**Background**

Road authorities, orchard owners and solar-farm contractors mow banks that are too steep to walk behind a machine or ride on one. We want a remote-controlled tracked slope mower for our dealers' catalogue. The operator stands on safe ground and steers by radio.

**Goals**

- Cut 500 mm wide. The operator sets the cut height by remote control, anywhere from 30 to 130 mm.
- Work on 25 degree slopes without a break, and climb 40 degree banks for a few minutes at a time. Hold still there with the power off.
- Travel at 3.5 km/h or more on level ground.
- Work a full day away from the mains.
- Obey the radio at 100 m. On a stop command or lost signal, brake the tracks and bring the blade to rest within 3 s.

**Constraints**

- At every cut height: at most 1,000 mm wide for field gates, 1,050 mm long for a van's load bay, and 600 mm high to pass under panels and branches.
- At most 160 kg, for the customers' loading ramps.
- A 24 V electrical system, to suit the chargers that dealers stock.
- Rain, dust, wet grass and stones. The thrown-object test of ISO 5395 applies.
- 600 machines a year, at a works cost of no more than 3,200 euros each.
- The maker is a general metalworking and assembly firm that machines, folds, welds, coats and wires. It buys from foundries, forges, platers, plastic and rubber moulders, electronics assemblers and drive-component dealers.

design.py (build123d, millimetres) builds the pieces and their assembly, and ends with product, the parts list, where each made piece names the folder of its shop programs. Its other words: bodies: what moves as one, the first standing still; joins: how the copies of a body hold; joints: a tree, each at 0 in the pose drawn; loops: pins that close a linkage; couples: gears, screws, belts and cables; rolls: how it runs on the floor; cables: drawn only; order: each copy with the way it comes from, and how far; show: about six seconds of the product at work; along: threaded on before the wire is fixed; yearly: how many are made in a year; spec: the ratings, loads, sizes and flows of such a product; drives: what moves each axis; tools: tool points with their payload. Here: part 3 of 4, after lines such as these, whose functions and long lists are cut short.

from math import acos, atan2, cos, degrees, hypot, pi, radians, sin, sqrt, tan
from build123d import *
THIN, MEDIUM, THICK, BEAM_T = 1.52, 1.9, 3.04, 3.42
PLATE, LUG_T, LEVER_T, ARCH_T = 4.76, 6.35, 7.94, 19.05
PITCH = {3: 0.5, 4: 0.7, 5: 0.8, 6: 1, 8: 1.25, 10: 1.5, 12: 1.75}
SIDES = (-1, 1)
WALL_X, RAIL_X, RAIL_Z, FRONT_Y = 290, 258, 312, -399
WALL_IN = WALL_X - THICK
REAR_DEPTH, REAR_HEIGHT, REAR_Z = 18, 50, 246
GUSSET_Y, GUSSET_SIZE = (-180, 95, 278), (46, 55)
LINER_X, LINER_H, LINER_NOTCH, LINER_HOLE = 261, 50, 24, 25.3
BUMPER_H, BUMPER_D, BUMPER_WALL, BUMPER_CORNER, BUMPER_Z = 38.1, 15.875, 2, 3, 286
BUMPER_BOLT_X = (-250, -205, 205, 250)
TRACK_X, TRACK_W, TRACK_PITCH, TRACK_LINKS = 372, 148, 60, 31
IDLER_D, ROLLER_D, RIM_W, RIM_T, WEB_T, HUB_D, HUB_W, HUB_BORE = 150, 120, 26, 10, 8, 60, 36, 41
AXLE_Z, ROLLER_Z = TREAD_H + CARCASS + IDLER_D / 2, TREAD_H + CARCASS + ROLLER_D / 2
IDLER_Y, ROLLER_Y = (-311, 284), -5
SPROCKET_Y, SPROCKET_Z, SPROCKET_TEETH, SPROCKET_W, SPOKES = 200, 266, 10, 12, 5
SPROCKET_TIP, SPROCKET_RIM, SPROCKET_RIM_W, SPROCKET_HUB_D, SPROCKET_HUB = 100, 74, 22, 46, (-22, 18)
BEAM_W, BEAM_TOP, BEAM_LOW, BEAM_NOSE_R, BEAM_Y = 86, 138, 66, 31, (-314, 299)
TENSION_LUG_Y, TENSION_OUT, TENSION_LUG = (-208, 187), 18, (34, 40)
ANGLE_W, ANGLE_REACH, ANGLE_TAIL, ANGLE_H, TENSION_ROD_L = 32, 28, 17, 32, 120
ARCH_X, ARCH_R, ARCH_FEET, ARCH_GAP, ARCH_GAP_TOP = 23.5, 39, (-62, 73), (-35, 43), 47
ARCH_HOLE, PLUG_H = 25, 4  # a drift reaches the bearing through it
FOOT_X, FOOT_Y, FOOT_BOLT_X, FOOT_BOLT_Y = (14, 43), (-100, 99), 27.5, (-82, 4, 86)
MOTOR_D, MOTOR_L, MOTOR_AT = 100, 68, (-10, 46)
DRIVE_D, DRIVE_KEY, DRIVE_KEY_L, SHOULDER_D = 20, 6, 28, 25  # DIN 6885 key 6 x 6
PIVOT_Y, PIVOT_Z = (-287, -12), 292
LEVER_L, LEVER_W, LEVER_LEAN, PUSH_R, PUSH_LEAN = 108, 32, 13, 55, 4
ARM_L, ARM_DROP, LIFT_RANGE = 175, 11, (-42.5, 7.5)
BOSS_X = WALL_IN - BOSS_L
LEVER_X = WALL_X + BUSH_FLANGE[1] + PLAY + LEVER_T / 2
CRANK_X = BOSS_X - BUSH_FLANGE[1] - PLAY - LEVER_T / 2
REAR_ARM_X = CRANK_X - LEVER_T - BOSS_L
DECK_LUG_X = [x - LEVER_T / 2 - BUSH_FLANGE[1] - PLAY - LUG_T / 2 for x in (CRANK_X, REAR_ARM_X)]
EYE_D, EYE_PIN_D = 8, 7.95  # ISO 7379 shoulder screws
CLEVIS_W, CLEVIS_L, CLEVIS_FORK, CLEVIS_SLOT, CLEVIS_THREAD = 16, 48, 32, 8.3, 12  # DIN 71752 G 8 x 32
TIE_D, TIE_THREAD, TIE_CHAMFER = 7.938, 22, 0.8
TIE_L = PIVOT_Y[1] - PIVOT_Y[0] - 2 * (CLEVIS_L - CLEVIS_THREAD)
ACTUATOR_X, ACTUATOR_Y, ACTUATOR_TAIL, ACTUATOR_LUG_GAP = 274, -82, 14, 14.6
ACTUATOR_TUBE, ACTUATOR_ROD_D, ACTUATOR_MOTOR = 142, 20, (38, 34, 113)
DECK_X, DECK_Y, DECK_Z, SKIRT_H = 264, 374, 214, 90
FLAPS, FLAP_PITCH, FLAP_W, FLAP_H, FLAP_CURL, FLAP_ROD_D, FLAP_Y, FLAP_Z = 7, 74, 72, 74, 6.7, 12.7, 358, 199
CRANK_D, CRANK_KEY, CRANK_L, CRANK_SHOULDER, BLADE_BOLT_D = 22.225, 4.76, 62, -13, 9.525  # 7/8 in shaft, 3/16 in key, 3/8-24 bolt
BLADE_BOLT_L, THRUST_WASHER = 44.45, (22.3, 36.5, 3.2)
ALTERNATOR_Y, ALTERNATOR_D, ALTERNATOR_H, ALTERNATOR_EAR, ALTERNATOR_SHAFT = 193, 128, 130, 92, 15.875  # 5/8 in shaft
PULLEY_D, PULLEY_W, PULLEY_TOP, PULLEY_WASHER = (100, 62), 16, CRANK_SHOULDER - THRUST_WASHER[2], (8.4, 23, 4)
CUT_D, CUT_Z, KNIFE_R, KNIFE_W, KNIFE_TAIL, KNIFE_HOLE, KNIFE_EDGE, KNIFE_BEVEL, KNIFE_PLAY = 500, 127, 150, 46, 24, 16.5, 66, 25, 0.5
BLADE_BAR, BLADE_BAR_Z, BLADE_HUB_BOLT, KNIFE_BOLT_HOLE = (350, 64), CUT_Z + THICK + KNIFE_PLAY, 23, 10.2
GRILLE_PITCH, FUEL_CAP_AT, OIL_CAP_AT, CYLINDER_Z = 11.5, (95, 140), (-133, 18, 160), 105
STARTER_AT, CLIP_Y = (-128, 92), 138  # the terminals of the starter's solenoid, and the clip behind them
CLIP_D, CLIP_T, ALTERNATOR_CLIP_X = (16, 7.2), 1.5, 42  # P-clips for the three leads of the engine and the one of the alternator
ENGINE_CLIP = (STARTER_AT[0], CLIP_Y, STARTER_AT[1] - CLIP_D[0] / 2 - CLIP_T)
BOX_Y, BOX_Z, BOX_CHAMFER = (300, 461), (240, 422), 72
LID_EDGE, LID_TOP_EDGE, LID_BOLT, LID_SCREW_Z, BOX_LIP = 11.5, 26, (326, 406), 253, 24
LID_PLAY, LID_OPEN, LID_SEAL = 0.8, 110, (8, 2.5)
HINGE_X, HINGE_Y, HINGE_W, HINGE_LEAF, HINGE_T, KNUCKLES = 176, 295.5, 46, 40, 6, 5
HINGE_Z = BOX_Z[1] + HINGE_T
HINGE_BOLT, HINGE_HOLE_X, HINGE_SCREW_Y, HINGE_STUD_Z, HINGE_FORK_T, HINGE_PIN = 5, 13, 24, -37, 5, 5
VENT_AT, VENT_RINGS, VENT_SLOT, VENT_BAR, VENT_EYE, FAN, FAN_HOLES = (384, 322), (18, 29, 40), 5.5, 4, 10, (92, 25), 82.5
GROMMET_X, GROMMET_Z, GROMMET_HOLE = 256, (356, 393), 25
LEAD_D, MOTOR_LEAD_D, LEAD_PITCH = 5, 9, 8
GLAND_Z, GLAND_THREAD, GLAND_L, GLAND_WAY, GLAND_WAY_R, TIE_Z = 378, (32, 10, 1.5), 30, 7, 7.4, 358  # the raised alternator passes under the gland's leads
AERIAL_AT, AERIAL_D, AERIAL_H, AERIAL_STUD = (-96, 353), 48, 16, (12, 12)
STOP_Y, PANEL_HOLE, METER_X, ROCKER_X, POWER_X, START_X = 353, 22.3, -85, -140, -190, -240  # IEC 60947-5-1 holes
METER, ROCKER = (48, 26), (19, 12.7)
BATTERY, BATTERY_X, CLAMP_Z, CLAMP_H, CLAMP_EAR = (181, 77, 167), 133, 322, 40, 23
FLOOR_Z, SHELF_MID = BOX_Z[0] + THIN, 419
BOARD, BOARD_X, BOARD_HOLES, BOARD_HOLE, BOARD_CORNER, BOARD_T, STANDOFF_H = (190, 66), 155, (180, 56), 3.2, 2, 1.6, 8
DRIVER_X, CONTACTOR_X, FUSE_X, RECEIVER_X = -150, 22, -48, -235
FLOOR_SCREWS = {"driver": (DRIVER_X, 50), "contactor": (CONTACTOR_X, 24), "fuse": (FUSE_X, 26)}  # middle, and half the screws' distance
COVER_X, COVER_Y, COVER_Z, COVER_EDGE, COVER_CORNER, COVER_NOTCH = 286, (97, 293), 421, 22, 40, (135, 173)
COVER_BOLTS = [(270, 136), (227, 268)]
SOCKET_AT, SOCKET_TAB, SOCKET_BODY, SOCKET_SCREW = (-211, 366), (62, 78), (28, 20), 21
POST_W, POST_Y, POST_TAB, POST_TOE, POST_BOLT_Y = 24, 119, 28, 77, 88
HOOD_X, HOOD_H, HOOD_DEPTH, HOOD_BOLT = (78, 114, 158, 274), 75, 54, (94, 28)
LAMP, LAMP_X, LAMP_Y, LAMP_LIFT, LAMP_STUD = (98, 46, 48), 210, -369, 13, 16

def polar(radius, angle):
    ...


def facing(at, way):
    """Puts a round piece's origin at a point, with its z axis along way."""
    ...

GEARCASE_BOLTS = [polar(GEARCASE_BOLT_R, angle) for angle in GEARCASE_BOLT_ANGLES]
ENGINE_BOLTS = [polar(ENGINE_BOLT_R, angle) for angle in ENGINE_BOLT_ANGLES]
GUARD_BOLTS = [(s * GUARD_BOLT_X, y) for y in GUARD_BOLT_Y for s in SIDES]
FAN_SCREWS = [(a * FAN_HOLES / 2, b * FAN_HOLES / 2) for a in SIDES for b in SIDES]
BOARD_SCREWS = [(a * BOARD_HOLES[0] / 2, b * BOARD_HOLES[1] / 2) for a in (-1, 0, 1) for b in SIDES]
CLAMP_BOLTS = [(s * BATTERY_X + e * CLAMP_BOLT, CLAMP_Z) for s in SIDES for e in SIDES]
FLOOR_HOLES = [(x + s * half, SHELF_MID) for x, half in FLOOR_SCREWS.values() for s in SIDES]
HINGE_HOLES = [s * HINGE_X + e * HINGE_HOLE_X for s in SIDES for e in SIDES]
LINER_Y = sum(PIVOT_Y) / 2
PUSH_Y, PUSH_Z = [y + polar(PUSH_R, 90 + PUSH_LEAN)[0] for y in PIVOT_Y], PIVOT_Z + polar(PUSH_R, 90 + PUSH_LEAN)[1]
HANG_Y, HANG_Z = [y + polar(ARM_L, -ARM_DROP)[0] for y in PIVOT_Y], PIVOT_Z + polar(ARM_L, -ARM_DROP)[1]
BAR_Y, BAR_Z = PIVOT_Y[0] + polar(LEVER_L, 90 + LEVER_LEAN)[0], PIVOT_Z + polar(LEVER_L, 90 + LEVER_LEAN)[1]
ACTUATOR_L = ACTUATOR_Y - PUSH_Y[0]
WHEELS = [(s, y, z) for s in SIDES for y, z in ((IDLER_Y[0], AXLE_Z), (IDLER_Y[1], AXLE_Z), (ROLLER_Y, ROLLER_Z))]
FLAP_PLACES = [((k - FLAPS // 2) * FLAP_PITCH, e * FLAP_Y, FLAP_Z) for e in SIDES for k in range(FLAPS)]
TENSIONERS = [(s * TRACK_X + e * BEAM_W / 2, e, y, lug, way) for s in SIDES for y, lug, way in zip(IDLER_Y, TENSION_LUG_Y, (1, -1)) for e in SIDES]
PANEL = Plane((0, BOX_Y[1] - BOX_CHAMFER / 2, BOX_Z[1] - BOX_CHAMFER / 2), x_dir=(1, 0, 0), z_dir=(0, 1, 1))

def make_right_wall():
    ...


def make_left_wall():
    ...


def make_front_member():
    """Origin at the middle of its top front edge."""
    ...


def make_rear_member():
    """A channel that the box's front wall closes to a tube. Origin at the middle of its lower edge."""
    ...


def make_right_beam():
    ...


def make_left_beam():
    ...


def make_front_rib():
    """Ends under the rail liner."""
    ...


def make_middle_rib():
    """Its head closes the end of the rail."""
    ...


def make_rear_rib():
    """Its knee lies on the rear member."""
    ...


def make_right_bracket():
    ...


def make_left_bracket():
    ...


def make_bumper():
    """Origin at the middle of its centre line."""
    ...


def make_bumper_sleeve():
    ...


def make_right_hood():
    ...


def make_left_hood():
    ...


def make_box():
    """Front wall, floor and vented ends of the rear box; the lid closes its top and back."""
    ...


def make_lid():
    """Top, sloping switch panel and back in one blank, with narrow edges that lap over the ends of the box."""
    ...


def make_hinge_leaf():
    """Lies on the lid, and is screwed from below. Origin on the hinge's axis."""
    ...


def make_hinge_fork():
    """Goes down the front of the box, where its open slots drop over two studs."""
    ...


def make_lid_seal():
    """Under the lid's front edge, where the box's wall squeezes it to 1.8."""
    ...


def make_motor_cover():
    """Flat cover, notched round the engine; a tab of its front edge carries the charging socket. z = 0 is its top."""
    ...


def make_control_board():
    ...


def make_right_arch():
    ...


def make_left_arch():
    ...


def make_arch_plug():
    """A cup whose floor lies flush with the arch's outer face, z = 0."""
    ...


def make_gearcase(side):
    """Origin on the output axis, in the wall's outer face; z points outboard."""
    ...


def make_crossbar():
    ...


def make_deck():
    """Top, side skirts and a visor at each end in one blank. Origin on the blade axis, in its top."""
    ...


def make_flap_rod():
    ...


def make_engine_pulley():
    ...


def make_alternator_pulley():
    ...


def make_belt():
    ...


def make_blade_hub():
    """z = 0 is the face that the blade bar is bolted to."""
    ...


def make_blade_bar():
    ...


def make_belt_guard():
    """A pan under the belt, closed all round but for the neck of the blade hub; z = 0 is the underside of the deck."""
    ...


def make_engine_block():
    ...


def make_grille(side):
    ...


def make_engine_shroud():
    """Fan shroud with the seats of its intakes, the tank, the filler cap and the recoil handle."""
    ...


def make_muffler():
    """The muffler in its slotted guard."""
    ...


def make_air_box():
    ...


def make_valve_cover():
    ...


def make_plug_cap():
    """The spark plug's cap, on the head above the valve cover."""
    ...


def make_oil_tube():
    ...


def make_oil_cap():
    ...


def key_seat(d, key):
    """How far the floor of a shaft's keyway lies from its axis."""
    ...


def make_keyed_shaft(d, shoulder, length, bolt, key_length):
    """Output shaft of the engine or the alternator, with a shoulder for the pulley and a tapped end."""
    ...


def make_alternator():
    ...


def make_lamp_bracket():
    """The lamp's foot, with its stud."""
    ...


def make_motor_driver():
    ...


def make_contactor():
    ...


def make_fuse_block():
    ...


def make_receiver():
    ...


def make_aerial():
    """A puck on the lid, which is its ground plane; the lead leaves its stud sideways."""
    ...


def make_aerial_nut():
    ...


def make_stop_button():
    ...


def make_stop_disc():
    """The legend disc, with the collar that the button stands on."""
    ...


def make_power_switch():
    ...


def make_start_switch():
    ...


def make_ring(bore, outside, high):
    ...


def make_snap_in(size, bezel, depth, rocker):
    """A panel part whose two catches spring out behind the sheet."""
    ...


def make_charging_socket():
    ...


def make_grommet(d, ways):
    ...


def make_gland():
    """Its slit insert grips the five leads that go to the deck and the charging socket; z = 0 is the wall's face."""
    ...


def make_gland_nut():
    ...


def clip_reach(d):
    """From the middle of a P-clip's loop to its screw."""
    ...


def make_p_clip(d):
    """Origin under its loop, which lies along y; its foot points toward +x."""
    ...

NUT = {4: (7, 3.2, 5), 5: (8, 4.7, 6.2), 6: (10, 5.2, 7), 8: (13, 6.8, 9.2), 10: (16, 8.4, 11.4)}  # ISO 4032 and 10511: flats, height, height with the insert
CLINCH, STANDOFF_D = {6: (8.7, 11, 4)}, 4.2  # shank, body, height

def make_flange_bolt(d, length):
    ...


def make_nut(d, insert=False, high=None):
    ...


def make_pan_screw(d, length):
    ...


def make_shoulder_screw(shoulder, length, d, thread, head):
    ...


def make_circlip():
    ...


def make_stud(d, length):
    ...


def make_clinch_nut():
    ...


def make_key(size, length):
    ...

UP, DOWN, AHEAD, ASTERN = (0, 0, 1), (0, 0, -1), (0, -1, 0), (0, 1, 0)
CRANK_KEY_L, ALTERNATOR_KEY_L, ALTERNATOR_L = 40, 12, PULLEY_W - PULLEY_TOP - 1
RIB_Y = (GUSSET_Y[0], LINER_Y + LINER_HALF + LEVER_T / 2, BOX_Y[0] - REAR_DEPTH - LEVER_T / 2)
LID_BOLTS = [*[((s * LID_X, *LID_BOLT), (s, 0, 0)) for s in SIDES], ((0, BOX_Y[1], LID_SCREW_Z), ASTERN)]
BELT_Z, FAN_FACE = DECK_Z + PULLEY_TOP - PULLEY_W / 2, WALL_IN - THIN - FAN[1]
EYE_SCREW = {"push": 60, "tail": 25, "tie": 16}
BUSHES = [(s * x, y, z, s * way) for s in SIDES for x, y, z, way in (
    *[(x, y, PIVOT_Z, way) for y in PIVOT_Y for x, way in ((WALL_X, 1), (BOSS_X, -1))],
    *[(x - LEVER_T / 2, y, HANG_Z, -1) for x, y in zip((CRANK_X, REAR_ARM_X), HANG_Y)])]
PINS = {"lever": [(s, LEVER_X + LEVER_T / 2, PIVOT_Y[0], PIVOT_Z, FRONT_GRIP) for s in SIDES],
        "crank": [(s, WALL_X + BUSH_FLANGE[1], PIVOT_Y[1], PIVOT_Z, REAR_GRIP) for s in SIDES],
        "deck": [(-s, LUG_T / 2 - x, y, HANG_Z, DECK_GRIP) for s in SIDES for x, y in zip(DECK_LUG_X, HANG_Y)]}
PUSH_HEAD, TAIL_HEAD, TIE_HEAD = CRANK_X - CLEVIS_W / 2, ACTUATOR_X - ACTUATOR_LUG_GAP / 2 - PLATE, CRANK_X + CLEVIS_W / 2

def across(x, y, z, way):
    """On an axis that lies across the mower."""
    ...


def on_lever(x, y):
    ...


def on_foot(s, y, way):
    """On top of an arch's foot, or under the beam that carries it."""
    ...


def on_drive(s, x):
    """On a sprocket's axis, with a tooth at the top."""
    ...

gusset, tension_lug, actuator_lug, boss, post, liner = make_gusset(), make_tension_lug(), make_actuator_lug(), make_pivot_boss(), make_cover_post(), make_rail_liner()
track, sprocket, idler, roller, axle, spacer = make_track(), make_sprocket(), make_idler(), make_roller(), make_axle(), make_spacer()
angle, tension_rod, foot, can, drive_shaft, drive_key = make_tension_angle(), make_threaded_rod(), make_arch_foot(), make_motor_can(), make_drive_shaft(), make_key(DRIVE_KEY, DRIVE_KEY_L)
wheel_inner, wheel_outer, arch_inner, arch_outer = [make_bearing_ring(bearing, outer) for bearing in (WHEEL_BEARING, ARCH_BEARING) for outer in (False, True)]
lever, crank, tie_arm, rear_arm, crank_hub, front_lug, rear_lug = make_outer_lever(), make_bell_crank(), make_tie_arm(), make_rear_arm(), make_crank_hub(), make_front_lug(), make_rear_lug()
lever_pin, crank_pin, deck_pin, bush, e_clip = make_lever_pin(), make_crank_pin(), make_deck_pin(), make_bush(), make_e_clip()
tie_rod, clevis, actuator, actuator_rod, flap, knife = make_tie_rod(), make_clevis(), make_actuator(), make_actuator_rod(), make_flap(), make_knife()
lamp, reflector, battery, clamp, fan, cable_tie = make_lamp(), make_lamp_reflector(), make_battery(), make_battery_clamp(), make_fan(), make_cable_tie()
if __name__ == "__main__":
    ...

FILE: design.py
    motor_grommet, lead_grommet = make_grommet(MOTOR_LEAD_D, [(0, 0)]), make_grommet(LEAD_D, [(0, s * LEAD_PITCH / 2) for s in SIDES])
    bolt = {size: make_flange_bolt(*size) for size in ((6, 10), (6, 12), (8, 16), (8, 20), (8, 25), (10, 35), (12, 25))}
    lock_nut = {d: make_nut(d, insert=True) for d in NUT}
    eye_screw = {name: make_shoulder_screw(EYE_PIN_D, length + 0.2, 6, 11, (13, 5.5)) for name, length in EYE_SCREW.items()}
    knife_bolt, tension_nut, tie_nut = make_shoulder_screw(16, THICK + KNIFE_PLAY, 10, 19, (26, 4)), make_nut(10), make_nut(8, high=4)
    clinch_nut, standoff, panel_nut = make_clinch_nut(), make_ring(3, STANDOFF_D, STANDOFF_H), make_ring(22, 29, 6)
    board_screw, floor_screw, socket_screw, fan_screw = make_pan_screw(3, 6), make_pan_screw(4, 8), make_pan_screw(4, 12), make_pan_screw(4, 35)
    bumper_sleeve, lamp_bracket, flap_rod = make_bumper_sleeve(), make_lamp_bracket(), make_flap_rod()
    front_rib, middle_rib, rear_rib, arch_plug, circlip = make_front_rib(), make_middle_rib(), make_rear_rib(), make_arch_plug(), make_circlip()
    hinge_leaf, hinge_fork, hinge_stud, hinge_screw = make_hinge_leaf(), make_hinge_fork(), make_stud(HINGE_BOLT, 16), make_pan_screw(HINGE_BOLT, 6)
    on_deck, on_panel = Pos(0, 0, DECK_Z), PANEL.location

    assembly = Compound(children=[
        Pos(-WALL_X, 0, 0) * make_right_wall(),  # Right wall-1
        Pos(WALL_X, 0, 0) * make_left_wall(),  # Left wall-1
        *[Location((s * LINER_X, LINER_Y, PIVOT_Z), (0, 0, 90 - 90 * s)) * liner for s in SIDES],  # Rail liner
        Pos(0, FRONT_Y, RAIL_Z) * make_front_member(),  # Front member-1
        Pos(0, BOX_Y[0], REAR_Z) * make_rear_member(),  # Rear member-1
        Pos(-TRACK_X, 0, 0) * make_right_beam(),  # Right beam-1
        Pos(TRACK_X, 0, 0) * make_left_beam(),  # Left beam-1
        *[Location((s * WALL_X, y, BEAM_TOP + THICK), (0, 0, 90 - 90 * s)) * gusset for s in SIDES for y in GUSSET_Y],  # Gusset
        *[Location((s * WALL_IN, RIB_Y[0], 0), (0, 0, 90 - 90 * s)) * front_rib for s in SIDES],  # Front rib
        *[Location((s * WALL_IN, RIB_Y[1], 0), (0, 0, 90 - 90 * s)) * middle_rib for s in SIDES],  # Middle rib
        *[Location((s * WALL_IN, RIB_Y[2], 0), (0, 0, 90 - 90 * s)) * rear_rib for s in SIDES],  # Rear rib
        *[Location((x, lug, AXLE_Z), (0, 0, 90 - 90 * e)) * tension_lug for x, e, y, lug, way in TENSIONERS],  # Tension lug
        *[Pos(s * ACTUATOR_X + e * (ACTUATOR_LUG_GAP + PLATE) / 2, ACTUATOR_Y, PUSH_Z) * actuator_lug for s in SIDES for e in SIDES],  # Actuator lug
        *[across(s * BOSS_X, y, PIVOT_Z, s) * boss for s in SIDES for y in PIVOT_Y],  # Pivot boss
        *[Pos(s * COVER_BOLTS[0][0], POST_Y, RAIL_Z) * post for s in SIDES],  # Cover post
        *[Pos(s * COVER_BOLTS[0][0], POST_BOLT_Y, RAIL_Z + THICK) * bolt[6, 12] for s in SIDES],  # Post bolt
        *[facing((s * COVER_BOLTS[0][0], POST_BOLT_Y, RAIL_Z - THICK), DOWN) * clinch_nut for s in SIDES],  # Post nut
        Pos(-COVER_BOLTS[1][0], COVER_BOLTS[1][1], COVER_Z - MEDIUM) * make_right_bracket(),  # Right bracket-1
        Pos(*COVER_BOLTS[1], COVER_Z - MEDIUM) * make_left_bracket(),  # Left bracket-1
        *[facing((s * x, y, COVER_Z - MEDIUM - THICK), DOWN) * clinch_nut for s in SIDES for x, y in COVER_BOLTS],  # Cover nut
        *[Location((s * COVER_BOLTS[0][0], POST_Y + THICK / 2, TIE_Z), (0, 0, 90 - 90 * s)) * cable_tie for s in SIDES],  # Cable tie
        Pos(0, 0, 0) * make_box(),  # Box-1
        Pos(0, 0, 0) * make_lid(),  # Lid-1
        Pos(0, BOX_Y[0] - THIN, BOX_Z[1] - THIN) * make_lid_seal(),  # Lid seal-1
        *[Pos(s * HINGE_X, HINGE_Y, HINGE_Z) * hinge_leaf for s in SIDES],  # Hinge leaf
        *[Pos(s * HINGE_X, HINGE_Y, HINGE_Z) * hinge_fork for s in SIDES],  # Hinge fork
        *[facing((x, HINGE_Y + HINGE_SCREW_Y, BOX_Z[1] - THIN), DOWN) * hinge_screw for x in HINGE_HOLES],  # Hinge screw
        *[facing((x, BOX_Y[0] + THIN, HINGE_Z + HINGE_STUD_Z), AHEAD) * hinge_stud for x in HINGE_HOLES],  # Hinge stud
        *[facing((x, BOX_Y[0] - HINGE_FORK_T, HINGE_Z + HINGE_STUD_Z), AHEAD) * lock_nut[HINGE_BOLT] for x in HINGE_HOLES],  # Hinge nut
        Pos(0, 0, COVER_Z) * make_motor_cover(),  # Motor cover-1
        *[Pos(s * x, y, COVER_Z) * bolt[6, 10] for s in SIDES for x, y in COVER_BOLTS],  # Cover bolt
        Pos(0, FRONT_Y - BUMPER_D / 2, BUMPER_Z) * make_bumper(),  # Bumper-1
        *[facing((x, FRONT_Y, BUMPER_Z), AHEAD) * bumper_sleeve for x in BUMPER_BOLT_X],  # Bumper sleeve
        *[facing((x, FRONT_Y - BUMPER_D, BUMPER_Z), AHEAD) * bolt[10, 35] for x in BUMPER_BOLT_X],  # Bumper bolt
        *[facing((x, FRONT_Y + THICK, BUMPER_Z), ASTERN) * lock_nut[10] for x in BUMPER_BOLT_X],  # Bumper nut
        Pos(0, FRONT_Y, RAIL_Z) * make_right_hood(),  # Right hood-1
        Pos(0, FRONT_Y, RAIL_Z) * make_left_hood(),  # Left hood-1

        *[Pos(s * HOOD_BOLT[0], FRONT_Y + HOOD_BOLT[1], RAIL_Z + THIN) * bolt[8, 16] for s in SIDES],  # Hood bolt
        *[facing((s * HOOD_BOLT[0], FRONT_Y + HOOD_BOLT[1], RAIL_Z - THICK), DOWN) * lock_nut[8] for s in SIDES],  # Hood nut
        *[Pos(s * LAMP_X, LAMP_Y, RAIL_Z) * lamp for s in SIDES],  # Lamp
        *[Pos(s * LAMP_X, LAMP_Y, RAIL_Z) * reflector for s in SIDES],  # Lamp reflector
        *[Pos(s * LAMP_X, LAMP_Y, RAIL_Z) * lamp_bracket for s in SIDES],  # Lamp bracket
        *[facing((s * LAMP_X, LAMP_Y, RAIL_Z - THICK), DOWN) * lock_nut[8] for s in SIDES],  # Lamp nut

        *[Pos(s * TRACK_X, 0, 0) * track for s in SIDES],  # Track
        across(-WALL_X, SPROCKET_Y, SPROCKET_Z, -1) * make_gearcase(-1),  # Right gearcase-1
        across(WALL_X, SPROCKET_Y, SPROCKET_Z, 1) * make_gearcase(1),  # Left gearcase-1
        *[across(s * WALL_X, SPROCKET_Y + MOTOR_AT[0], SPROCKET_Z + MOTOR_AT[1], s) * can for s in SIDES],  # Track motor
        *[on_drive(s, TRACK_X) * drive_shaft for s in SIDES],  # Drive shaft
        *[across(s * WALL_IN, SPROCKET_Y + y, SPROCKET_Z + z, -s) * bolt[8, 16] for s in SIDES for y, z in GEARCASE_BOLTS],  # Gearcase bolt
        *[on_drive(s, TRACK_X) * Pos(key_seat(DRIVE_D, DRIVE_KEY), 0, 0) * drive_key for s in SIDES],  # Drive key
        *[on_drive(s, TRACK_X) * sprocket for s in SIDES],  # Sprocket
        *[on_drive(s, TRACK_X + SPROCKET_HUB[1] + 0.05) * circlip for s in SIDES],  # Sprocket clip
        Pos(-TRACK_X - ARCH_X, SPROCKET_Y, SPROCKET_Z) * make_right_arch(),  # Right arch-1
        Pos(TRACK_X + ARCH_X, SPROCKET_Y, SPROCKET_Z) * make_left_arch(),  # Left arch-1
        *[Location((s * (TRACK_X + FOOT_BOLT_X), SPROCKET_Y, BEAM_TOP + LUG_T / 2), (0, 90 - 90 * s, 0)) * foot for s in SIDES],  # Arch foot
        *[on_drive(s, TRACK_X + ARCH_X) * arch_inner for s in SIDES],  # Arch bearing inner ring
        *[on_drive(s, TRACK_X + ARCH_X) * arch_outer for s in SIDES],  # Arch bearing outer ring
        *[on_drive(s, TRACK_X + ARCH_X + ARCH_T) * arch_plug for s in SIDES],  # Arch plug
        *[on_foot(s, y, way) * bolt[8, 25] for s in SIDES for y, way in zip(FOOT_BOLT_Y, (UP, DOWN, UP))],  # Arch bolt
        *[on_foot(s, y, way) * lock_nut[8] for s in SIDES for y, way in zip(FOOT_BOLT_Y, (DOWN, UP, DOWN))],  # Arch nut
        *[across(s * TRACK_X, y, AXLE_Z, 1) * idler for s in SIDES for y in IDLER_Y],  # Idler
        *[across(s * TRACK_X, ROLLER_Y, ROLLER_Z, 1) * roller for s in SIDES],  # Roller
        *[across(s * TRACK_X, y, z, 1) * axle for s, y, z in WHEELS],  # Axle
        *[across(s * TRACK_X + e * HUB_W / 2, y, z, -e) * wheel_inner for s, y, z in WHEELS for e in SIDES],  # Wheel bearing inner ring
        *[across(s * TRACK_X + e * HUB_W / 2, y, z, -e) * wheel_outer for s, y, z in WHEELS for e in SIDES],  # Wheel bearing outer ring
        *[across(s * TRACK_X + e * HUB_W / 2, y, z, e) * spacer for s, y, z in WHEELS for e in SIDES],  # Spacer
        *[across(s * TRACK_X + e * (BEAM_W / 2 + PLATE * (y in IDLER_Y)), y, z, e) * bolt[12, 25] for s, y, z in WHEELS for e in SIDES],  # Axle bolt
        *[Location(Plane((x, y, AXLE_Z), x_dir=(0, way, 0), z_dir=(e, 0, 0))) * angle for x, e, y, lug, way in TENSIONERS],  # Tension angle
        *[facing((x + e * TENSION_OUT, y + way * (ANGLE_REACH - PLATE), AXLE_Z), (0, -way, 0)) * tension_rod for x, e, y, lug, way in TENSIONERS],  # Tension rod
        *[facing((x + e * TENSION_OUT, lug + f * way * LUG_T / 2, AXLE_Z), (0, f * way, 0)) * tension_nut for x, e, y, lug, way in TENSIONERS for f in SIDES],  # Tension nut

        *[on_lever(s * LEVER_X, PIVOT_Y[0]) * lever for s in SIDES],  # Outer lever
        *[on_lever(s * CRANK_X, PIVOT_Y[0]) * crank for s in SIDES],  # Bell crank
        Pos(0, BAR_Y, BAR_Z) * make_crossbar(),  # Crossbar-1
        *[on_lever(s * CRANK_X, PIVOT_Y[1]) * tie_arm for s in SIDES],  # Tie arm
        *[on_lever(s * REAR_ARM_X, PIVOT_Y[1]) * rear_arm for s in SIDES],  # Rear arm
        *[across(s * (REAR_ARM_X + LEVER_T / 2), PIVOT_Y[1], PIVOT_Z, s) * crank_hub for s in SIDES],  # Crank hub
        *[across(*place) * bush for place in BUSHES],  # Bush
        *[across(s * x, y, z, s) * lever_pin for s, x, y, z, grip in PINS["lever"]],  # Lever pin
        *[across(s * x, y, z, s) * crank_pin for s, x, y, z, grip in PINS["crank"]],  # Crank pin
        *[across(s * x, y, z, s) * deck_pin for s, x, y, z, grip in PINS["deck"]],  # Deck pin
        *[Location(Plane((s * (x - grip - 0.025), y, z), x_dir=DOWN, z_dir=(-s, 0, 0))) * e_clip for pins in PINS.values() for s, x, y, z, grip in pins],  # Pin clip
        *[facing((s * CRANK_X, sum(PUSH_Y) / 2, PUSH_Z), AHEAD) * tie_rod for s in SIDES],  # Tie rod
        *[Location((s * CRANK_X, y, PUSH_Z), (0, 0, turn)) * clevis for s in SIDES for y, turn in zip(PUSH_Y, (0, 180))],  # Clevis
        *[facing((s * CRANK_X, y + way * CLEVIS_L, PUSH_Z), (0, way, 0)) * tie_nut for s in SIDES for y, way in zip(PUSH_Y, (1, -1))],  # Tie nut
        *[Pos(s * ACTUATOR_X, ACTUATOR_Y, PUSH_Z) * actuator for s in SIDES],  # Actuator
        *[Pos(s * ACTUATOR_X, PUSH_Y[0], PUSH_Z) * actuator_rod for s in SIDES],  # Actuator rod
        *[across(s * PUSH_HEAD, PUSH_Y[0], PUSH_Z, -s) * eye_screw["push"] for s in SIDES],  # Push screw
        *[across(s * TAIL_HEAD, ACTUATOR_Y, PUSH_Z, -s) * eye_screw["tail"] for s in SIDES],  # Tail screw
        *[across(s * TIE_HEAD, PUSH_Y[1], PUSH_Z, s) * eye_screw["tie"] for s in SIDES],  # Tie screw
        *[across(s * (x + way * (EYE_SCREW[name] + 0.2)), y, PUSH_Z, s * way) * lock_nut[6] for name, x, y, way in (("push", PUSH_HEAD, PUSH_Y[0], 1), ("tail", TAIL_HEAD, ACTUATOR_Y, 1), ("tie", TIE_HEAD, PUSH_Y[1], -1)) for s in SIDES],  # Eye nut

        on_deck * make_deck(),  # Deck-1
        *[Pos(s * DECK_LUG_X[0], HANG_Y[0], HANG_Z) * front_lug for s in SIDES],  # Front lug
        *[Pos(s * DECK_LUG_X[1], HANG_Y[1], HANG_Z) * rear_lug for s in SIDES],  # Rear lug
        *[Location((x, y, z), (0, 0, 180 * (y > 0))) * flap for x, y, z in FLAP_PLACES],  # Flap
        *[across(0, e * FLAP_Y, FLAP_Z, 1) * flap_rod for e in SIDES],  # Flap rod
        *[across(s * DECK_X, e * FLAP_Y, FLAP_Z, s) * bolt[6, 12] for e in SIDES for s in SIDES],  # Flap bolt
        on_deck * make_engine_block(),  # Engine block-1
        on_deck * make_engine_shroud(),  # Engine shroud-1
        on_deck * make_grille(-1),  # Right grille-1
        on_deck * make_grille(1),  # Left grille-1
        on_deck * make_muffler(),  # Muffler-1
        on_deck * make_air_box(),  # Air box-1
        on_deck * make_valve_cover(),  # Valve cover-1
        on_deck * make_plug_cap(),  # Plug cap-1
        on_deck * make_oil_tube(),  # Oil tube-1
        on_deck * Location(OIL_CAP_AT, (0, 0, 20)) * make_oil_cap(),  # Oil cap-1
        on_deck * make_keyed_shaft(CRANK_D, CRANK_SHOULDER, CRANK_L, BLADE_BOLT_D, CRANK_KEY_L),  # Crankshaft-1
        Pos(0, 0, DECK_Z + PULLEY_TOP) * make_ring(*THRUST_WASHER),  # Thrust washer-1
        *[facing((x, y, DECK_Z - THICK), DOWN) * bolt[8, 20] for x, y in ENGINE_BOLTS],  # Engine bolt
        Pos(0, ALTERNATOR_Y, DECK_Z) * make_alternator(),  # Alternator-1
        Pos(0, ALTERNATOR_Y, DECK_Z) * make_keyed_shaft(ALTERNATOR_SHAFT, PULLEY_TOP, ALTERNATOR_L, 8, ALTERNATOR_KEY_L),  # Alternator shaft-1
        *[facing((s * ALTERNATOR_EAR, ALTERNATOR_Y, DECK_Z - THICK), DOWN) * bolt[8, 20] for s in SIDES],  # Alternator bolt
        on_deck * Pos(ENGINE_CLIP) * make_p_clip(CLIP_D[0]),  # Engine clip-1
        on_deck * Location((ALTERNATOR_CLIP_X, ALTERNATOR_Y, ALTERNATOR_H), (0, 0, 90)) * make_p_clip(CLIP_D[1]),  # Alternator clip-1
        on_deck * Pos(ENGINE_CLIP) * Pos(clip_reach(CLIP_D[0]), 0, 2) * bolt[6, 10],  # Clip bolt-1
        on_deck * Pos(ALTERNATOR_CLIP_X, ALTERNATOR_Y + clip_reach(CLIP_D[1]), ALTERNATOR_H + 2) * bolt[6, 10],  # Clip bolt-2
        Pos(key_seat(CRANK_D, CRANK_KEY), 0, DECK_Z + PULLEY_TOP - 1 - CRANK_KEY_L / 2) * make_key(CRANK_KEY, CRANK_KEY_L),  # Crank key-1
        Pos(key_seat(ALTERNATOR_SHAFT, CRANK_KEY), ALTERNATOR_Y, DECK_Z + PULLEY_TOP - 1 - ALTERNATOR_KEY_L / 2) * make_key(CRANK_KEY, ALTERNATOR_KEY_L),  # Alternator key-1
        Pos(0, 0, BELT_Z) * make_engine_pulley(),  # Engine pulley-1
        Pos(0, ALTERNATOR_Y, BELT_Z) * make_alternator_pulley(),  # Alternator pulley-1
        facing((0, ALTERNATOR_Y, BELT_Z - PULLEY_W / 2), DOWN) * make_ring(*PULLEY_WASHER),  # Pulley washer-1
        facing((0, ALTERNATOR_Y, BELT_Z - PULLEY_W / 2 - PULLEY_WASHER[2]), DOWN) * bolt[8, 16],  # Pulley bolt-1
        Pos(0, 0, BELT_Z) * make_belt(),  # Belt-1
        Pos(0, 0, DECK_Z - THICK) * make_belt_guard(),  # Belt guard-1
        *[facing((x, y, DECK_Z - THICK - MEDIUM), DOWN) * bolt[6, 10] for x, y in GUARD_BOLTS],  # Guard bolt
        *[Pos(x, y, DECK_Z) * clinch_nut for x, y in GUARD_BOLTS],  # Guard nut
        Pos(0, 0, BLADE_BAR_Z + PLATE) * make_blade_hub(),  # Blade hub-1
        Pos(0, 0, BLADE_BAR_Z) * make_blade_bar(),  # Blade bar-1
        facing((0, 0, BLADE_BAR_Z), DOWN) * make_flange_bolt(BLADE_BOLT_D, BLADE_BOLT_L),  # Blade bolt-1
        *[facing((0, s * BLADE_HUB_BOLT, BLADE_BAR_Z), DOWN) * bolt[8, 16] for s in SIDES],  # Hub bolt
        *[Location((0, s * KNIFE_R, CUT_Z), (0, 0, 90 - 90 * s)) * knife for s in SIDES],  # Knife
        *[facing((0, s * KNIFE_R, CUT_Z), DOWN) * knife_bolt for s in SIDES],  # Knife bolt
        *[Pos(0, s * KNIFE_R, BLADE_BAR_Z + PLATE) * lock_nut[10] for s in SIDES],  # Knife nut

        *[across(s * (WALL_IN - THIN), *LID_BOLT, -s) * clinch_nut for s in SIDES],  # Lid nut
        facing((0, BOX_Y[1] - 2 * THIN, LID_SCREW_Z), AHEAD) * clinch_nut,  # Lid nut-3
        *[facing(at, way) * bolt[6, 10] for at, way in LID_BOLTS],  # Lid bolt
        *[Pos(s * BATTERY_X, BOX_Y[0] + THIN + BATTERY[1] / 2, FLOOR_Z) * battery for s in SIDES],  # Battery
        *[Pos(s * BATTERY_X, BOX_Y[0] + THIN, CLAMP_Z) * clamp for s in SIDES],  # Battery clamp
        *[facing((x, BOX_Y[0], z), AHEAD) * clinch_nut for x, z in CLAMP_BOLTS],  # Clamp nut
        *[facing((x, BOX_Y[0] + 2 * THIN, z), ASTERN) * bolt[6, 10] for x, z in CLAMP_BOLTS],  # Clamp bolt
        *[across(s * (WALL_IN - THIN), *VENT_AT, -s) * fan for s in SIDES],  # Fan
        *[across(s * WALL_IN, VENT_AT[0] + y, VENT_AT[1] + z, s) * fan_screw for s in SIDES for y, z in FAN_SCREWS],  # Fan screw
        *[across(s * FAN_FACE, VENT_AT[0] + y, VENT_AT[1] + z, -s) * lock_nut[4] for s in SIDES for y, z in FAN_SCREWS],  # Fan nut
        *[facing((s * GROMMET_X, BOX_Y[0], GROMMET_Z[0]), AHEAD) * motor_grommet for s in SIDES],  # Motor grommet
        *[facing((s * GROMMET_X, BOX_Y[0], GROMMET_Z[1]), AHEAD) * lead_grommet for s in SIDES],  # Lead grommet
        facing((0, BOX_Y[0], GLAND_Z), AHEAD) * make_gland(),  # Gland-1
        facing((0, BOX_Y[0] + THIN, GLAND_Z), ASTERN) * make_gland_nut(),  # Gland nut-1
        Pos(BOARD_X, SHELF_MID, BOX_Z[0] + STANDOFF_H) * make_control_board(),  # Control board-1
        *[Pos(BOARD_X + x, SHELF_MID + y, BOX_Z[0]) * standoff for x, y in BOARD_SCREWS],  # Standoff
        *[Pos(BOARD_X + x, SHELF_MID + y, BOX_Z[0] + STANDOFF_H + BOARD_T) * board_screw for x, y in BOARD_SCREWS],  # Board screw
        Pos(DRIVER_X, SHELF_MID, FLOOR_Z) * make_motor_driver(),  # Motor driver-1
        Pos(CONTACTOR_X, SHELF_MID, FLOOR_Z) * make_contactor(),  # Contactor-1
        Pos(FUSE_X, SHELF_MID, FLOOR_Z) * make_fuse_block(),  # Fuse block-1
        *[facing((x, y, BOX_Z[0]), DOWN) * floor_screw for x, y in FLOOR_HOLES],  # Floor screw
        Pos(RECEIVER_X, SHELF_MID, FLOOR_Z) * make_receiver(),  # Receiver-1
        Pos(*AERIAL_AT, BOX_Z[1]) * make_aerial(),  # Aerial-1
        facing((*AERIAL_AT, BOX_Z[1] - THIN), DOWN) * make_aerial_nut(),  # Aerial nut-1
        Pos(0, STOP_Y, BOX_Z[1]) * make_stop_button(),  # Stop button-1
        Pos(0, STOP_Y, BOX_Z[1]) * make_stop_disc(),  # Stop disc-1
        on_panel * Pos(POWER_X, 0) * make_power_switch(),  # Power switch-1
        on_panel * Pos(START_X, 0) * make_start_switch(),  # Start switch-1
        facing((0, STOP_Y, BOX_Z[1] - THIN), DOWN) * panel_nut,  # Panel nut-1
        *[on_panel * facing((x, 0, -THIN), DOWN) * panel_nut for x in (POWER_X, START_X)],  # Panel nut
        on_panel * Pos(METER_X, 0) * make_snap_in(METER, (58, 33), 16, False),  # Voltmeter-1
        on_panel * Location((ROCKER_X, 0, 0), (0, 0, 90)) * make_snap_in(ROCKER, (21, 15), 15, True),  # Lamp switch-1
        facing((SOCKET_AT[0], COVER_Y[0], SOCKET_AT[1]), AHEAD) * make_charging_socket(),  # Charging socket-1
        *[facing((SOCKET_AT[0] + s * SOCKET_SCREW, COVER_Y[0] - 3, SOCKET_AT[1]), AHEAD) * socket_screw for s in SIDES],  # Socket screw
        *[facing((SOCKET_AT[0] + s * SOCKET_SCREW, COVER_Y[0] + MEDIUM, SOCKET_AT[1]), ASTERN) * lock_nut[4] for s in SIDES],  # Socket nut
    ])


# ---- The product ----

RED, BLACK, ZINC, YELLOW_ZINC = "#ee2a26 paint", "#17181a paint", "zinc steel", "#c9b470 paint"
STEEL, SHEET, TURNING = "mild steel S235", "steel DC01", "free-cutting steel 11SMnPb30"


def made(name, material, finish, **more):
    return {name: {"folder": name.lower().replace(" ", "_"), "material": material, "finish": finish, **more}}


def bought(name, what, finish=None, material=None, grams=None, threads=None, **more):
    told = {"bought": what, "finish": finish, "material": material, "grams": grams, "threads": threads, **more}
    return {name: {key: value for key, value in told.items() if value is not None}}


def thread(male, d, start, end, pitch=None):
    return {"male": male, "d": d, "pitch": pitch or PITCH[d], "from": list(start), "to": list(end)}


def tapped(d, points, z0, z1, pitch=None):
    return [thread(False, d, (x, y, z0), (x, y, z1), pitch) for x, y in points]


def flange_bolts(d, length, *names):
    return {name: bought(name, f"DIN 6921 flange bolt M{d}x{length} 8.8, serrated", YELLOW_ZINC if d in (8, 10) else ZINC, "bolt steel 23MnB4", threads=[thread(True, d, (0, 0, 0), (0, 0, -length))])[name] for name in names}


def shoulder_screw(name, what, length, d, run):
    return bought(name, what, "blackened steel", "alloy steel 42CrMo4", threads=[thread(True, d, (0, 0, -length), (0, 0, -length - run))])


def copies(name, *numbers):
    return [f"{name}-{k}" for k in numbers]


def every(name, count):
    return copies(name, *range(1, count + 1))


ENGINE = "petrol engine RV225, 224 cm3, 4.4 kW, vertical shaft, 24 V starter, spring flywheel brake with earthing switch and 24 V release solenoid"
GEARMOTOR = "brushless motor 24 V 500 W with spur gearbox 27:1 and spring brake 2.5 N m"
ACTUATOR = "linear actuator 24 V 1500 N, 50 mm stroke, self-locking, adjustable limit switches, sealed plug"
ALTERNATOR = "alternator 28 V 55 A with regulator"
WORK_LAMP = "LED work lamp 24 V 18 W IP67, sealed plug"
HINGE = "torque hinge 46 x 40, 2 N m, opens 110 degrees"
DARK, ALLOY = "#1d1e20 plastic", "aluminium"
PANEL_THREAD = [thread(True, 22, (0, 0, 0), (0, 0, -12), 1)]

# Flange bolts lock by their serrations; the blade bolt, floor screws and board screws get thread locker
PIECES = {}
for entry in [
    *[made(name, STEEL, RED) for name in ("Right wall", "Left wall", "Rail liner", "Front member", "Rear member", "Right beam", "Left beam", "Gusset", "Tension lug", "Actuator lug", "Pivot boss",
                                          "Cover post", "Right bracket", "Left bracket")],
    *[made(name, SHEET, RED) for name in ("Box", "Lid", "Motor cover", "Right hood", "Left hood")],
    *[made(name, STEEL, BLACK) for name in ("Bumper", "Right arch", "Left arch", "Arch foot", "Outer lever", "Bell crank", "Crossbar", "Tie arm", "Rear arm", "Crank hub", "Deck", "Front lug", "Rear lug")],
    *[made(name, SHEET, BLACK) for name in ("Flap", "Belt guard", "Battery clamp")],
    made("Sprocket", "ductile iron", BLACK), made("Idler", "cast iron", BLACK), made("Roller", "cast iron", BLACK),
    *[made(name, "steel C45", ZINC) for name in ("Axle", "Lever pin", "Crank pin", "Deck pin", "Engine pulley", "Alternator pulley", "Blade hub", "Flap rod")],
    made("Spacer", "steel C45", ZINC), made("Bumper sleeve", STEEL, ZINC), made("Tension angle", STEEL, "blackened steel"), made("Tie rod", STEEL, ZINC, threads=[thread(True, 8, (0, 0, s * TIE_L / 2), (0, 0, s * (TIE_L / 2 - TIE_THREAD))) for s in SIDES]),
    made("Blade bar", "structural steel S355", ZINC), made("Knife", "spring steel", "blackened steel"), made("Control board", "FR4", "green"),
    *[made(f"{name} rib", STEEL, RED) for name in ("Front", "Middle", "Rear")],

    bought("Track", f"rubber track {TRACK_W} x {TRACK_PITCH} x {TRACK_LINKS}", "#35363a rubber", "rubber NR", 8500),
    *[bought(f"{name} gearcase", GEARMOTOR, ALLOY, "aluminium A380", 2700, tapped(8, [(y, s * z) for y, z in GEARCASE_BOLTS], 0, 18)) for name, s in (("Right", -1), ("Left", 1))],
    bought("Track motor", GEARMOTOR, BLACK, STEEL, 2400), bought("Drive shaft", GEARMOTOR, "steel", "steel C45", 400),
    bought("Actuator", ACTUATOR, ALLOY, "aluminium 6063-T6", 750), bought("Actuator rod", ACTUATOR, "chrome", "stainless steel 304", 150),
    bought("Engine block", ENGINE, "#55565a paint", "aluminium A380", 11000,
           tapped(8, ENGINE_BOLTS, 0, 24) + tapped(6, [(ENGINE_CLIP[0] + clip_reach(CLIP_D[0]), CLIP_Y)], ENGINE_CLIP[2], ENGINE_CLIP[2] - 8)),
    bought("Engine shroud", ENGINE, "#2c2d30 plastic", "PP", 2000), bought("Muffler", ENGINE, BLACK, SHEET, 1000), bought("Air box", ENGINE, DARK, "PP", 350),
    *[bought(f"{name} grille", ENGINE, "#3a3b3e plastic", "PP", 40) for name in ("Right", "Left")],
    bought("Valve cover", ENGINE, "chrome", SHEET, 100), bought("Plug cap", ENGINE, "black rubber", "silicone", 20), bought("Oil tube", ENGINE, DARK, "PA6", 40), bought("Oil cap", ENGINE, "#f6b23c plastic", "PA6", 20),
    bought("Crankshaft", ENGINE, "steel", "steel C45", None, tapped(BLADE_BOLT_D, [(0, 0)], -CRANK_L, 30 - CRANK_L, 25.4 / 24)),
    bought("Alternator", ALTERNATOR, BLACK, "aluminium A380", 4600,
           tapped(8, [(s * ALTERNATOR_EAR, 0) for s in SIDES], 0, 18) + tapped(6, [(ALTERNATOR_CLIP_X, clip_reach(CLIP_D[1]))], ALTERNATOR_H, ALTERNATOR_H - 12)),
    bought("Alternator shaft", ALTERNATOR, "steel", "steel C45", None, tapped(8, [(0, 0)], -ALTERNATOR_L, 30 - ALTERNATOR_L)),
    bought("Belt", "cogged V-belt XPZ 630", "black rubber", "rubber CR", 50),
    bought("Lamp", WORK_LAMP, BLACK, "aluminium A380", 230), bought("Lamp reflector", WORK_LAMP, "chrome", "PC", 20),
    bought("Lamp bracket", WORK_LAMP, "stainless steel", "stainless steel 304", threads=[thread(True, 8, (0, 0, 0), (0, 0, -LAMP_STUD))]),
    bought("Battery", "sealed lead-acid battery 12 V 20 Ah", DARK, "ABS", 6000), bought("Fan", "fan 92 x 25, 24 V 3 W, IP55", DARK, "PBT-GF30", 90),
    bought("Motor driver", "dual brushless motor driver 24 V, 2 x 40 A, 60 A peak, with Hall inputs and brake outputs", ALLOY, "aluminium 6063-T6", 420, tapped(4, [(s * FLOOR_SCREWS["driver"][1], 0) for s in SIDES], 0, 10)),
    bought("Contactor", "contactor 24 V 100 A", DARK, "PA6-GF30", 220, tapped(4, [(s * FLOOR_SCREWS["contactor"][1], 0) for s in SIDES], 0, 10)),
    bought("Fuse block", "fuse block 32 V with fuses of 80, 70, 15 and 10 A", DARK, "PA6-GF30", 140, tapped(4, [(s * FLOOR_SCREWS["fuse"][1], 0) for s in SIDES], 0, 10)),
    bought("Receiver", "radio receiver 2.4 GHz, 8 channels, 5 V, with fail-safe", DARK, "ABS", 15),
    bought("Aerial", "puck aerial 2.4 GHz, IP67, M12 stud", DARK, "ABS", 45, [thread(True, AERIAL_STUD[0], (0, 0, 0), (0, 0, -AERIAL_STUD[1]), 1)]),
    bought("Aerial nut", "thin nut M12x1", "brass", "brass C360", None, tapped(AERIAL_STUD[0], [(0, 0)], 0, 4, 1)),
    bought("Hinge leaf", HINGE, BLACK, "zinc", threads=tapped(HINGE_BOLT, [(s * HINGE_HOLE_X, HINGE_SCREW_Y) for s in SIDES], -HINGE_T, -0.6)), bought("Hinge fork", HINGE, BLACK, "zinc"),
    bought("Lid seal", f"self-adhesive EPDM foam strip {LID_SEAL[0]} x {LID_SEAL[1]}", "black rubber", "foam", 3),
    bought("Stop button", "emergency stop button 22 mm, 1 NC + 1 NO, 10 A, IP65", "#e0262b plastic", "PA6", 50, PANEL_THREAD), bought("Stop disc", "legend disc 60 mm with collar", "#f7d936 plastic", "ABS", 4),
    bought("Power switch", "rotary switch 22 mm, 24 V 16 A, IP65", DARK, "PA6", 35, PANEL_THREAD), bought("Start switch", "key switch 22 mm with spring return and cap, 24 V 10 A, IP65", DARK, "PA6-GF30", 60, PANEL_THREAD),
    bought("Panel nut", "ring nut M22x1", DARK, "PA6", 3, tapped(22, [(0, 0)], 0, 6, 1)),
    bought("Voltmeter", "panel voltmeter 8 to 60 V, IP65 with gasket", DARK, "ABS", 20), bought("Lamp switch", "rocker switch 24 V 10 A, IP65 with gasket", "#c0281e plastic", "PA6", 5),
    bought("Charging socket", "charging socket 24 V 10 A with flap", "#ffc9a8 plastic", "PA6", 25),
    bought("Motor grommet", "slit cable grommet 25, one way of 9", "black rubber", "rubber EPDM", 3), bought("Lead grommet", "slit cable grommet 25, two ways of 5", "black rubber", "rubber EPDM", 3),
    bought("Gland", "cable gland M32x1.5, slit insert with five ways for 6 to 7", DARK, "PA6", 35, [thread(True, GLAND_THREAD[0], (0, 0, 0), (0, 0, -GLAND_THREAD[1]), GLAND_THREAD[2])]),
    bought("Gland nut", "lock nut M32x1.5", DARK, "PA6", 6, tapped(GLAND_THREAD[0], [(0, 0)], 0, 7, GLAND_THREAD[2])), bought("Cable tie", "cable tie 4.8 x 120", DARK, "PA6", 1),
    bought("Engine clip", "P-clip 16 x 15, lined", ZINC, SHEET), bought("Alternator clip", "P-clip 7 x 15, lined", ZINC, SHEET),

    *[bought(f"{name} bearing {ring} ring", what, "steel", "bearing steel 100Cr6") for name, what in (("Wheel", "ball bearing 6204-2RS C3"), ("Arch", "self-aligning ball bearing 2202-2RS")) for ring in ("inner", "outer")],
    bought("Arch plug", f"DIN 443 core plug {ARCH_HOLE}", BLACK, SHEET), bought("Sprocket clip", "DIN 471 circlip 20 x 1.2", "blackened steel", "spring steel", flexible=True),
    bought("Thrust washer", "hardened thrust washer 7/8 x 1 7/16 x 1/8 in", "steel", "bearing steel 100Cr6"),
    bought("Bush", "flanged plain bush 12 x 16 x 10, flange 20 x 2", "bronze", "sintered bronze"), bought("Pin clip", "DIN6799 9"),
    bought("Clevis", "DIN 71752 clevis G8x32", YELLOW_ZINC, TURNING, threads=[thread(False, 8, (0, CLEVIS_L, 0), (0, CLEVIS_FORK, 0))]),
    bought("Drive key", f"DIN 6885 key 6x6x{DRIVE_KEY_L}", "steel", "steel C45"),
    bought("Crank key", f"square key 3/16 in x {CRANK_KEY_L}", "steel", "steel C45"), bought("Alternator key", f"square key 3/16 in x {ALTERNATOR_KEY_L}", "steel", "steel C45"),
    bought("Pulley washer", "DIN 6340 hardened washer 8.4 x 23 x 4", "blackened steel", "steel C45"),
    flange_bolts(6, 10, "Guard bolt", "Lid bolt", "Clamp bolt", "Cover bolt", "Clip bolt"), flange_bolts(6, 12, "Flap bolt", "Post bolt"),
    flange_bolts(8, 16, "Hood bolt", "Gearcase bolt", "Pulley bolt", "Hub bolt"), flange_bolts(8, 20, "Engine bolt", "Alternator bolt"), flange_bolts(8, 25, "Arch bolt"),
    flange_bolts(10, 35, "Bumper bolt"), flange_bolts(12, 25, "Axle bolt"),
    bought("Blade bolt", "flange bolt 3/8-24 x 1 3/4, grade 8", YELLOW_ZINC, "bolt steel 23MnB4", threads=[thread(True, BLADE_BOLT_D, (0, 0, 0), (0, 0, -BLADE_BOLT_L), 25.4 / 24)]),
    *[shoulder_screw(f"{name.title()} screw", f"ISO 7379 shoulder screw 8x{length} M6", length + 0.2, 6, 11) for name, length in EYE_SCREW.items()],
    shoulder_screw("Knife bolt", "mower knife shoulder bolt 16 M10", THICK + KNIFE_PLAY, 10, 19),
    bought("Tension rod", f"ROD M10x{TENSION_ROD_L}", "blackened steel"),
    *[bought(name, what) for name, what in (
        ("Tension nut", "ISO4032 M10"), ("Tie nut", "ISO4035 M8"), ("Eye nut", "ISO7040 M6"), ("Hood nut", "ISO7040 M8"), ("Lamp nut", "ISO7040 M8"), ("Arch nut", "ISO7040 M8"),
        ("Bumper nut", "ISO7040 M10"), ("Knife nut", "ISO7040 M10"), *[(f"{name} nut", "CLINCH M6") for name in ("Lid", "Clamp", "Cover", "Guard", "Post")], ("Standoff", f"STANDOFF M3x{STANDOFF_H}"),
        ("Hinge stud", "STUD M5x16"), ("Hinge nut", "ISO7040 M5"), ("Hinge screw", "ISO7045 M5x6"),
        ("Board screw", "ISO7045 M3x6"), ("Floor screw", "ISO7045 M4x8"), ("Socket screw", "ISO7045 M4x12"), ("Fan screw", "ISO7045 M4x35"), ("Socket nut", "ISO10511 M4"), ("Fan nut", "ISO10511 M4"))],
]:
    PIECES.update(entry)


NAMES = {-1: "right", 1: "left"}
PAIR = [(1, -1, "right"), (2, 1, "left")]  # copy number, side, name
WHEEL_NAMES = [f"{NAMES[s]} {wheel}" for s in SIDES for wheel in ("front idler", "rear idler", "roller")]
WHEEL_COPIES = ["Idler-1", "Idler-2", "Roller-1", "Idler-3", "Idler-4", "Roller-2"]
ENGINE_PARTS = [f"{name}-1" for name in ("Engine block", "Engine shroud", "Right grille", "Left grille", "Muffler", "Air box", "Valve cover", "Plug cap", "Oil tube", "Oil cap")]
COVER_STANDS = ["Cover post-1", "Right bracket-1", "Cover post-2", "Left bracket-1"]
X_AXIS, Z_AXIS = [1, 0, 0], [0, 0, 1]

BODIES = {
    "frame": ["Right wall-1"],
    **{f"{name} sprocket": [f"{piece}-{k}" for piece in ("Sprocket", "Sprocket clip", "Drive shaft", "Drive key", "Arch bearing inner ring")] for k, s, name in PAIR},
    **{name: [copy, *copies("Wheel bearing outer ring", 2 * k + 1, 2 * k + 2)] for k, (name, copy) in enumerate(zip(WHEEL_NAMES, WHEEL_COPIES))},
    "lever": [*every("Outer lever", 2), *every("Bell crank", 2), "Crossbar-1", *every("Lever pin", 2), *every("Pin clip", 2), *copies("Bush", 5, 11), *every("Push screw", 2), *every("Eye nut", 2)],
    **{f"{name} crank": [*[f"{piece}-{k}" for piece in ("Tie arm", "Rear arm", "Crank hub", "Crank pin", "Tie screw")], f"Deck pin-{2 * k}", *copies("Pin clip", k + 2, 2 * k + 4), f"Bush-{6 * k}", f"Eye nut-{k + 4}"]
       for k, s, name in PAIR},
    **{f"{name} tie": [f"Tie rod-{k}", *copies("Clevis", 2 * k - 1, 2 * k), *copies("Tie nut", 2 * k - 1, 2 * k)] for k, s, name in PAIR},
    **{f"{name} actuator": [f"Actuator-{k}"] for k, s, name in PAIR},
    **{f"{name} actuator rod": [f"Actuator rod-{k}"] for k, s, name in PAIR},
    "deck": ["Deck-1", *every("Front lug", 2), *every("Rear lug", 2), *copies("Deck pin", 1, 3), *copies("Pin clip", 5, 7), *every("Flap rod", 2), *every("Flap bolt", 4),
             *ENGINE_PARTS, *every("Engine bolt", 3), "Alternator-1", *every("Alternator bolt", 2), "Belt-1", "Belt guard-1", *every("Guard bolt", 4), *every("Guard nut", 4),
             "Engine clip-1", "Alternator clip-1", *every("Clip bolt", 2)],
    "blade": ["Crankshaft-1", "Thrust washer-1", "Crank key-1", "Engine pulley-1", "Blade hub-1", "Blade bar-1", "Blade bolt-1", *every("Hub bolt", 2), *every("Knife bolt", 2), *every("Knife nut", 2)],
    "alternator rotor": ["Alternator shaft-1", "Alternator key-1", "Alternator pulley-1", "Pulley washer-1", "Pulley bolt-1"],
    "lid": ["Lid-1", "Lid seal-1", *every("Hinge leaf", 2), *every("Hinge screw", 4), "Aerial-1", "Aerial nut-1", "Stop button-1", "Stop disc-1", "Power switch-1", "Start switch-1",
            *every("Panel nut", 3), "Voltmeter-1", "Lamp switch-1"],
    **{f"lid bolt {k}": [f"Lid bolt-{k}"] for k in (1, 2, 3)},
    **{f"knife {k}": [f"Knife-{k}"] for k in (1, 2)},
    **{f"flap {k}": [f"Flap-{k}"] for k in range(1, 2 * FLAPS + 1)},
}


def joined(how, *pairs):
    return [[a, b, how] for a, b in pairs]


JOINS = joined("press", *[(piece, "Box-1") for piece in every("Lid nut", 3) + every("Standoff", 6) + every("Clamp nut", 4) + every("Hinge stud", 4)], *[(nut, "Deck-1") for nut in every("Guard nut", 4)],
               *zip(every("Cover nut", 4), COVER_STANDS),
               *[(f"Wheel bearing outer ring-{k}", WHEEL_COPIES[(k - 1) // 2]) for k in range(1, 13)])
JOINS += joined("weld", ("Box-1", "Rear member-1"), *[(lug, "Deck-1") for lug in every("Front lug", 2) + every("Rear lug", 2)], *zip(every("Tension rod", 8), every("Tension angle", 8)))
JOINS += joined("snap", ("Voltmeter-1", "Lid-1"), ("Lamp switch-1", "Lid-1"), *[(grommet, "Box-1") for grommet in every("Motor grommet", 2) + every("Lead grommet", 2)])
JOINS += joined("tie", *zip(every("Cable tie", 2), every("Cover post", 2)))
JOINS += joined("glue", ("Lid seal-1", "Lid-1"), ("Receiver-1", "Box-1"))  # the receiver by foam tape
for k, s, name in PAIR:
    wall, beam, arch = f"{name.title()} wall-1", f"{name.title()} beam-1", f"{name.title()} arch-1"
    both = 2 * k - 1, 2 * k
    JOINS += joined("weld", *[(piece, wall) for piece in ("Front member-1", "Rear member-1", "Box-1", beam, f"Rail liner-{k}", *copies("Actuator lug", *both), *copies("Pivot boss", *both))],
                    *[(piece, wall) for piece in (*copies("Gusset", *range(3 * k - 2, 3 * k + 1)), f"Front rib-{k}", f"Middle rib-{k}", f"Rear rib-{k}")], (f"Rear rib-{k}", "Rear member-1"),
                    *[(f"Tension lug-{4 * k - n}", beam) for n in range(4)], (f"{name.title()} bracket-1", "Box-1"), (arch, f"Arch foot-{k}"),
                    *[(f"Rail liner-{k}", piece) for piece in ("Front member-1", f"Front rib-{k}", f"Middle rib-{k}", *copies("Pivot boss", *both))],
                    (f"Outer lever-{k}", "Crossbar-1"), (f"Bell crank-{k}", "Crossbar-1"), (f"Tie arm-{k}", f"Crank hub-{k}"), (f"Rear arm-{k}", f"Crank hub-{k}"))
    seats = [f"Pivot boss-{2 * k - 1}"] * 2 + [f"Pivot boss-{2 * k}"] * 2 + [f"Bell crank-{k}", f"Rear arm-{k}"]
    JOINS += joined("press", (f"Arch bearing outer ring-{k}", arch), (f"Arch plug-{k}", arch), (f"Post nut-{k}", wall), *[(f"Bush-{6 * k - 5 + n}", seat) for n, seat in enumerate(seats)])


def hinge(name, on, moves, at, axis=X_AXIS, **more):
    return {"name": name, "type": "hinge", "on": on, "moves": moves, "at": list(at), "axis": axis, **more}


def stroke(lift):
    """How far the actuators have moved out from the drawn pose when the lever has turned by lift."""
    y, z = polar(PUSH_R, 90 + PUSH_LEAN + lift)
    return round(hypot(PIVOT_Y[0] + y - ACTUATOR_Y, PIVOT_Z + z - PUSH_Z) - ACTUATOR_L, 2)


def tilt(lift):
    """How far the actuators' noses have dipped then."""
    y, z = polar(PUSH_R, 90 + PUSH_LEAN + lift)
    return round(degrees(atan2(PUSH_Z - PIVOT_Z - z, ACTUATOR_Y - PIVOT_Y[0] - y)), 2)


LEVEL_RANGE, TILT_RANGE = [-LIFT_RANGE[1], -LIFT_RANGE[0]], [tilt(-PUSH_LEAN), tilt(LIFT_RANGE[0])]
UNSCREWED = 11 * 360
JOINTS = [
    *[hinge(f"{name} drive", "frame", f"{name} sprocket", (s * TRACK_X, SPROCKET_Y, SPROCKET_Z)) for k, s, name in PAIR],
    *[hinge(name, "frame", name, (s * TRACK_X, y, z)) for name, (s, y, z) in zip(WHEEL_NAMES, WHEELS)],
    *[hinge(f"{name} actuator tilt", "frame", f"{name} actuator", (s * ACTUATOR_X, ACTUATOR_Y, PUSH_Z), range=TILT_RANGE) for k, s, name in PAIR],
    *[{"name": f"{name} lift", "type": "slide", "on": f"{name} actuator", "moves": f"{name} actuator rod", "at": [s * ACTUATOR_X, ACTUATOR_Y - ACTUATOR_TUBE, PUSH_Z], "axis": list(AHEAD),
       "range": [stroke(end) for end in LIFT_RANGE]} for k, s, name in PAIR],
    hinge("lever", "frame", "lever", (LEVER_X, PIVOT_Y[0], PIVOT_Z), range=list(LIFT_RANGE)),
    *[hinge(f"{name} crank", "frame", f"{name} crank", (s * CRANK_X, PIVOT_Y[1], PIVOT_Z), range=list(LIFT_RANGE)) for k, s, name in PAIR],
    *[hinge(f"{name} tie", "lever", f"{name} tie", (s * CRANK_X, PUSH_Y[0], PUSH_Z), range=LEVEL_RANGE) for k, s, name in PAIR],
    hinge("deck level", "lever", "deck", (CRANK_X, HANG_Y[0], HANG_Z), range=LEVEL_RANGE),
    hinge("blade", "deck", "blade", (0, 0, DECK_Z), Z_AXIS),
    hinge("alternator", "deck", "alternator rotor", (0, ALTERNATOR_Y, DECK_Z), Z_AXIS),
    *[hinge(f"knife {k}", "blade", f"knife {k}", (0, s * KNIFE_R, CUT_Z + THICK / 2), Z_AXIS, holds_by="load") for k, s, name in PAIR],  # flung out by the turning bar
    *[{"name": f"lid bolt {k}", "type": "screw", "on": "frame", "moves": f"lid bolt {k}", "at": list(at), "axis": list(way), "pitch": PITCH[6], "range": [0, UNSCREWED], "comes_out": True}
      for k, (at, way) in enumerate(LID_BOLTS, 1)],
    hinge("lid", "frame", "lid", (HINGE_X, HINGE_Y, HINGE_Z), range=[0, LID_OPEN], after={f"lid bolt {k}": UNSCREWED for k in (1, 2, 3)}, holds_by=["Hinge leaf-2", "Hinge fork-2"]),
    *[hinge(f"flap {k}", "deck", f"flap {k}", at, slack=True) for k, at in enumerate(FLAP_PLACES, 1)],
]
LOOPS = [loop for k, s, name in PAIR for loop in (
    {"between": [f"{name} actuator rod", "lever"], "at": [s * ACTUATOR_X, PUSH_Y[0], PUSH_Z], "axis": X_AXIS},
    {"between": [f"{name} tie", f"{name} crank"], "at": [s * CRANK_X, PUSH_Y[1], PUSH_Z], "axis": X_AXIS},
    {"between": ["deck", f"{name} crank"], "at": [s * DECK_LUG_X[1], HANG_Y[1], HANG_Z], "axis": X_AXIS, "type": "slot", "along": list(ASTERN)})]
COUPLES = [{"follows": "alternator", "drive": "blade", "between": ["Alternator pulley-1", "Engine pulley-1"], "belt": "Belt-1"},
           *[{"follows": name, "drive": f"{NAMES[s]} drive", "between": [copy, f"Sprocket-{1 + (s > 0)}"], "belt": f"Track-{1 + (s > 0)}"} for name, copy, (s, y, z) in zip(WHEEL_NAMES, WHEEL_COPIES, WHEELS)]]
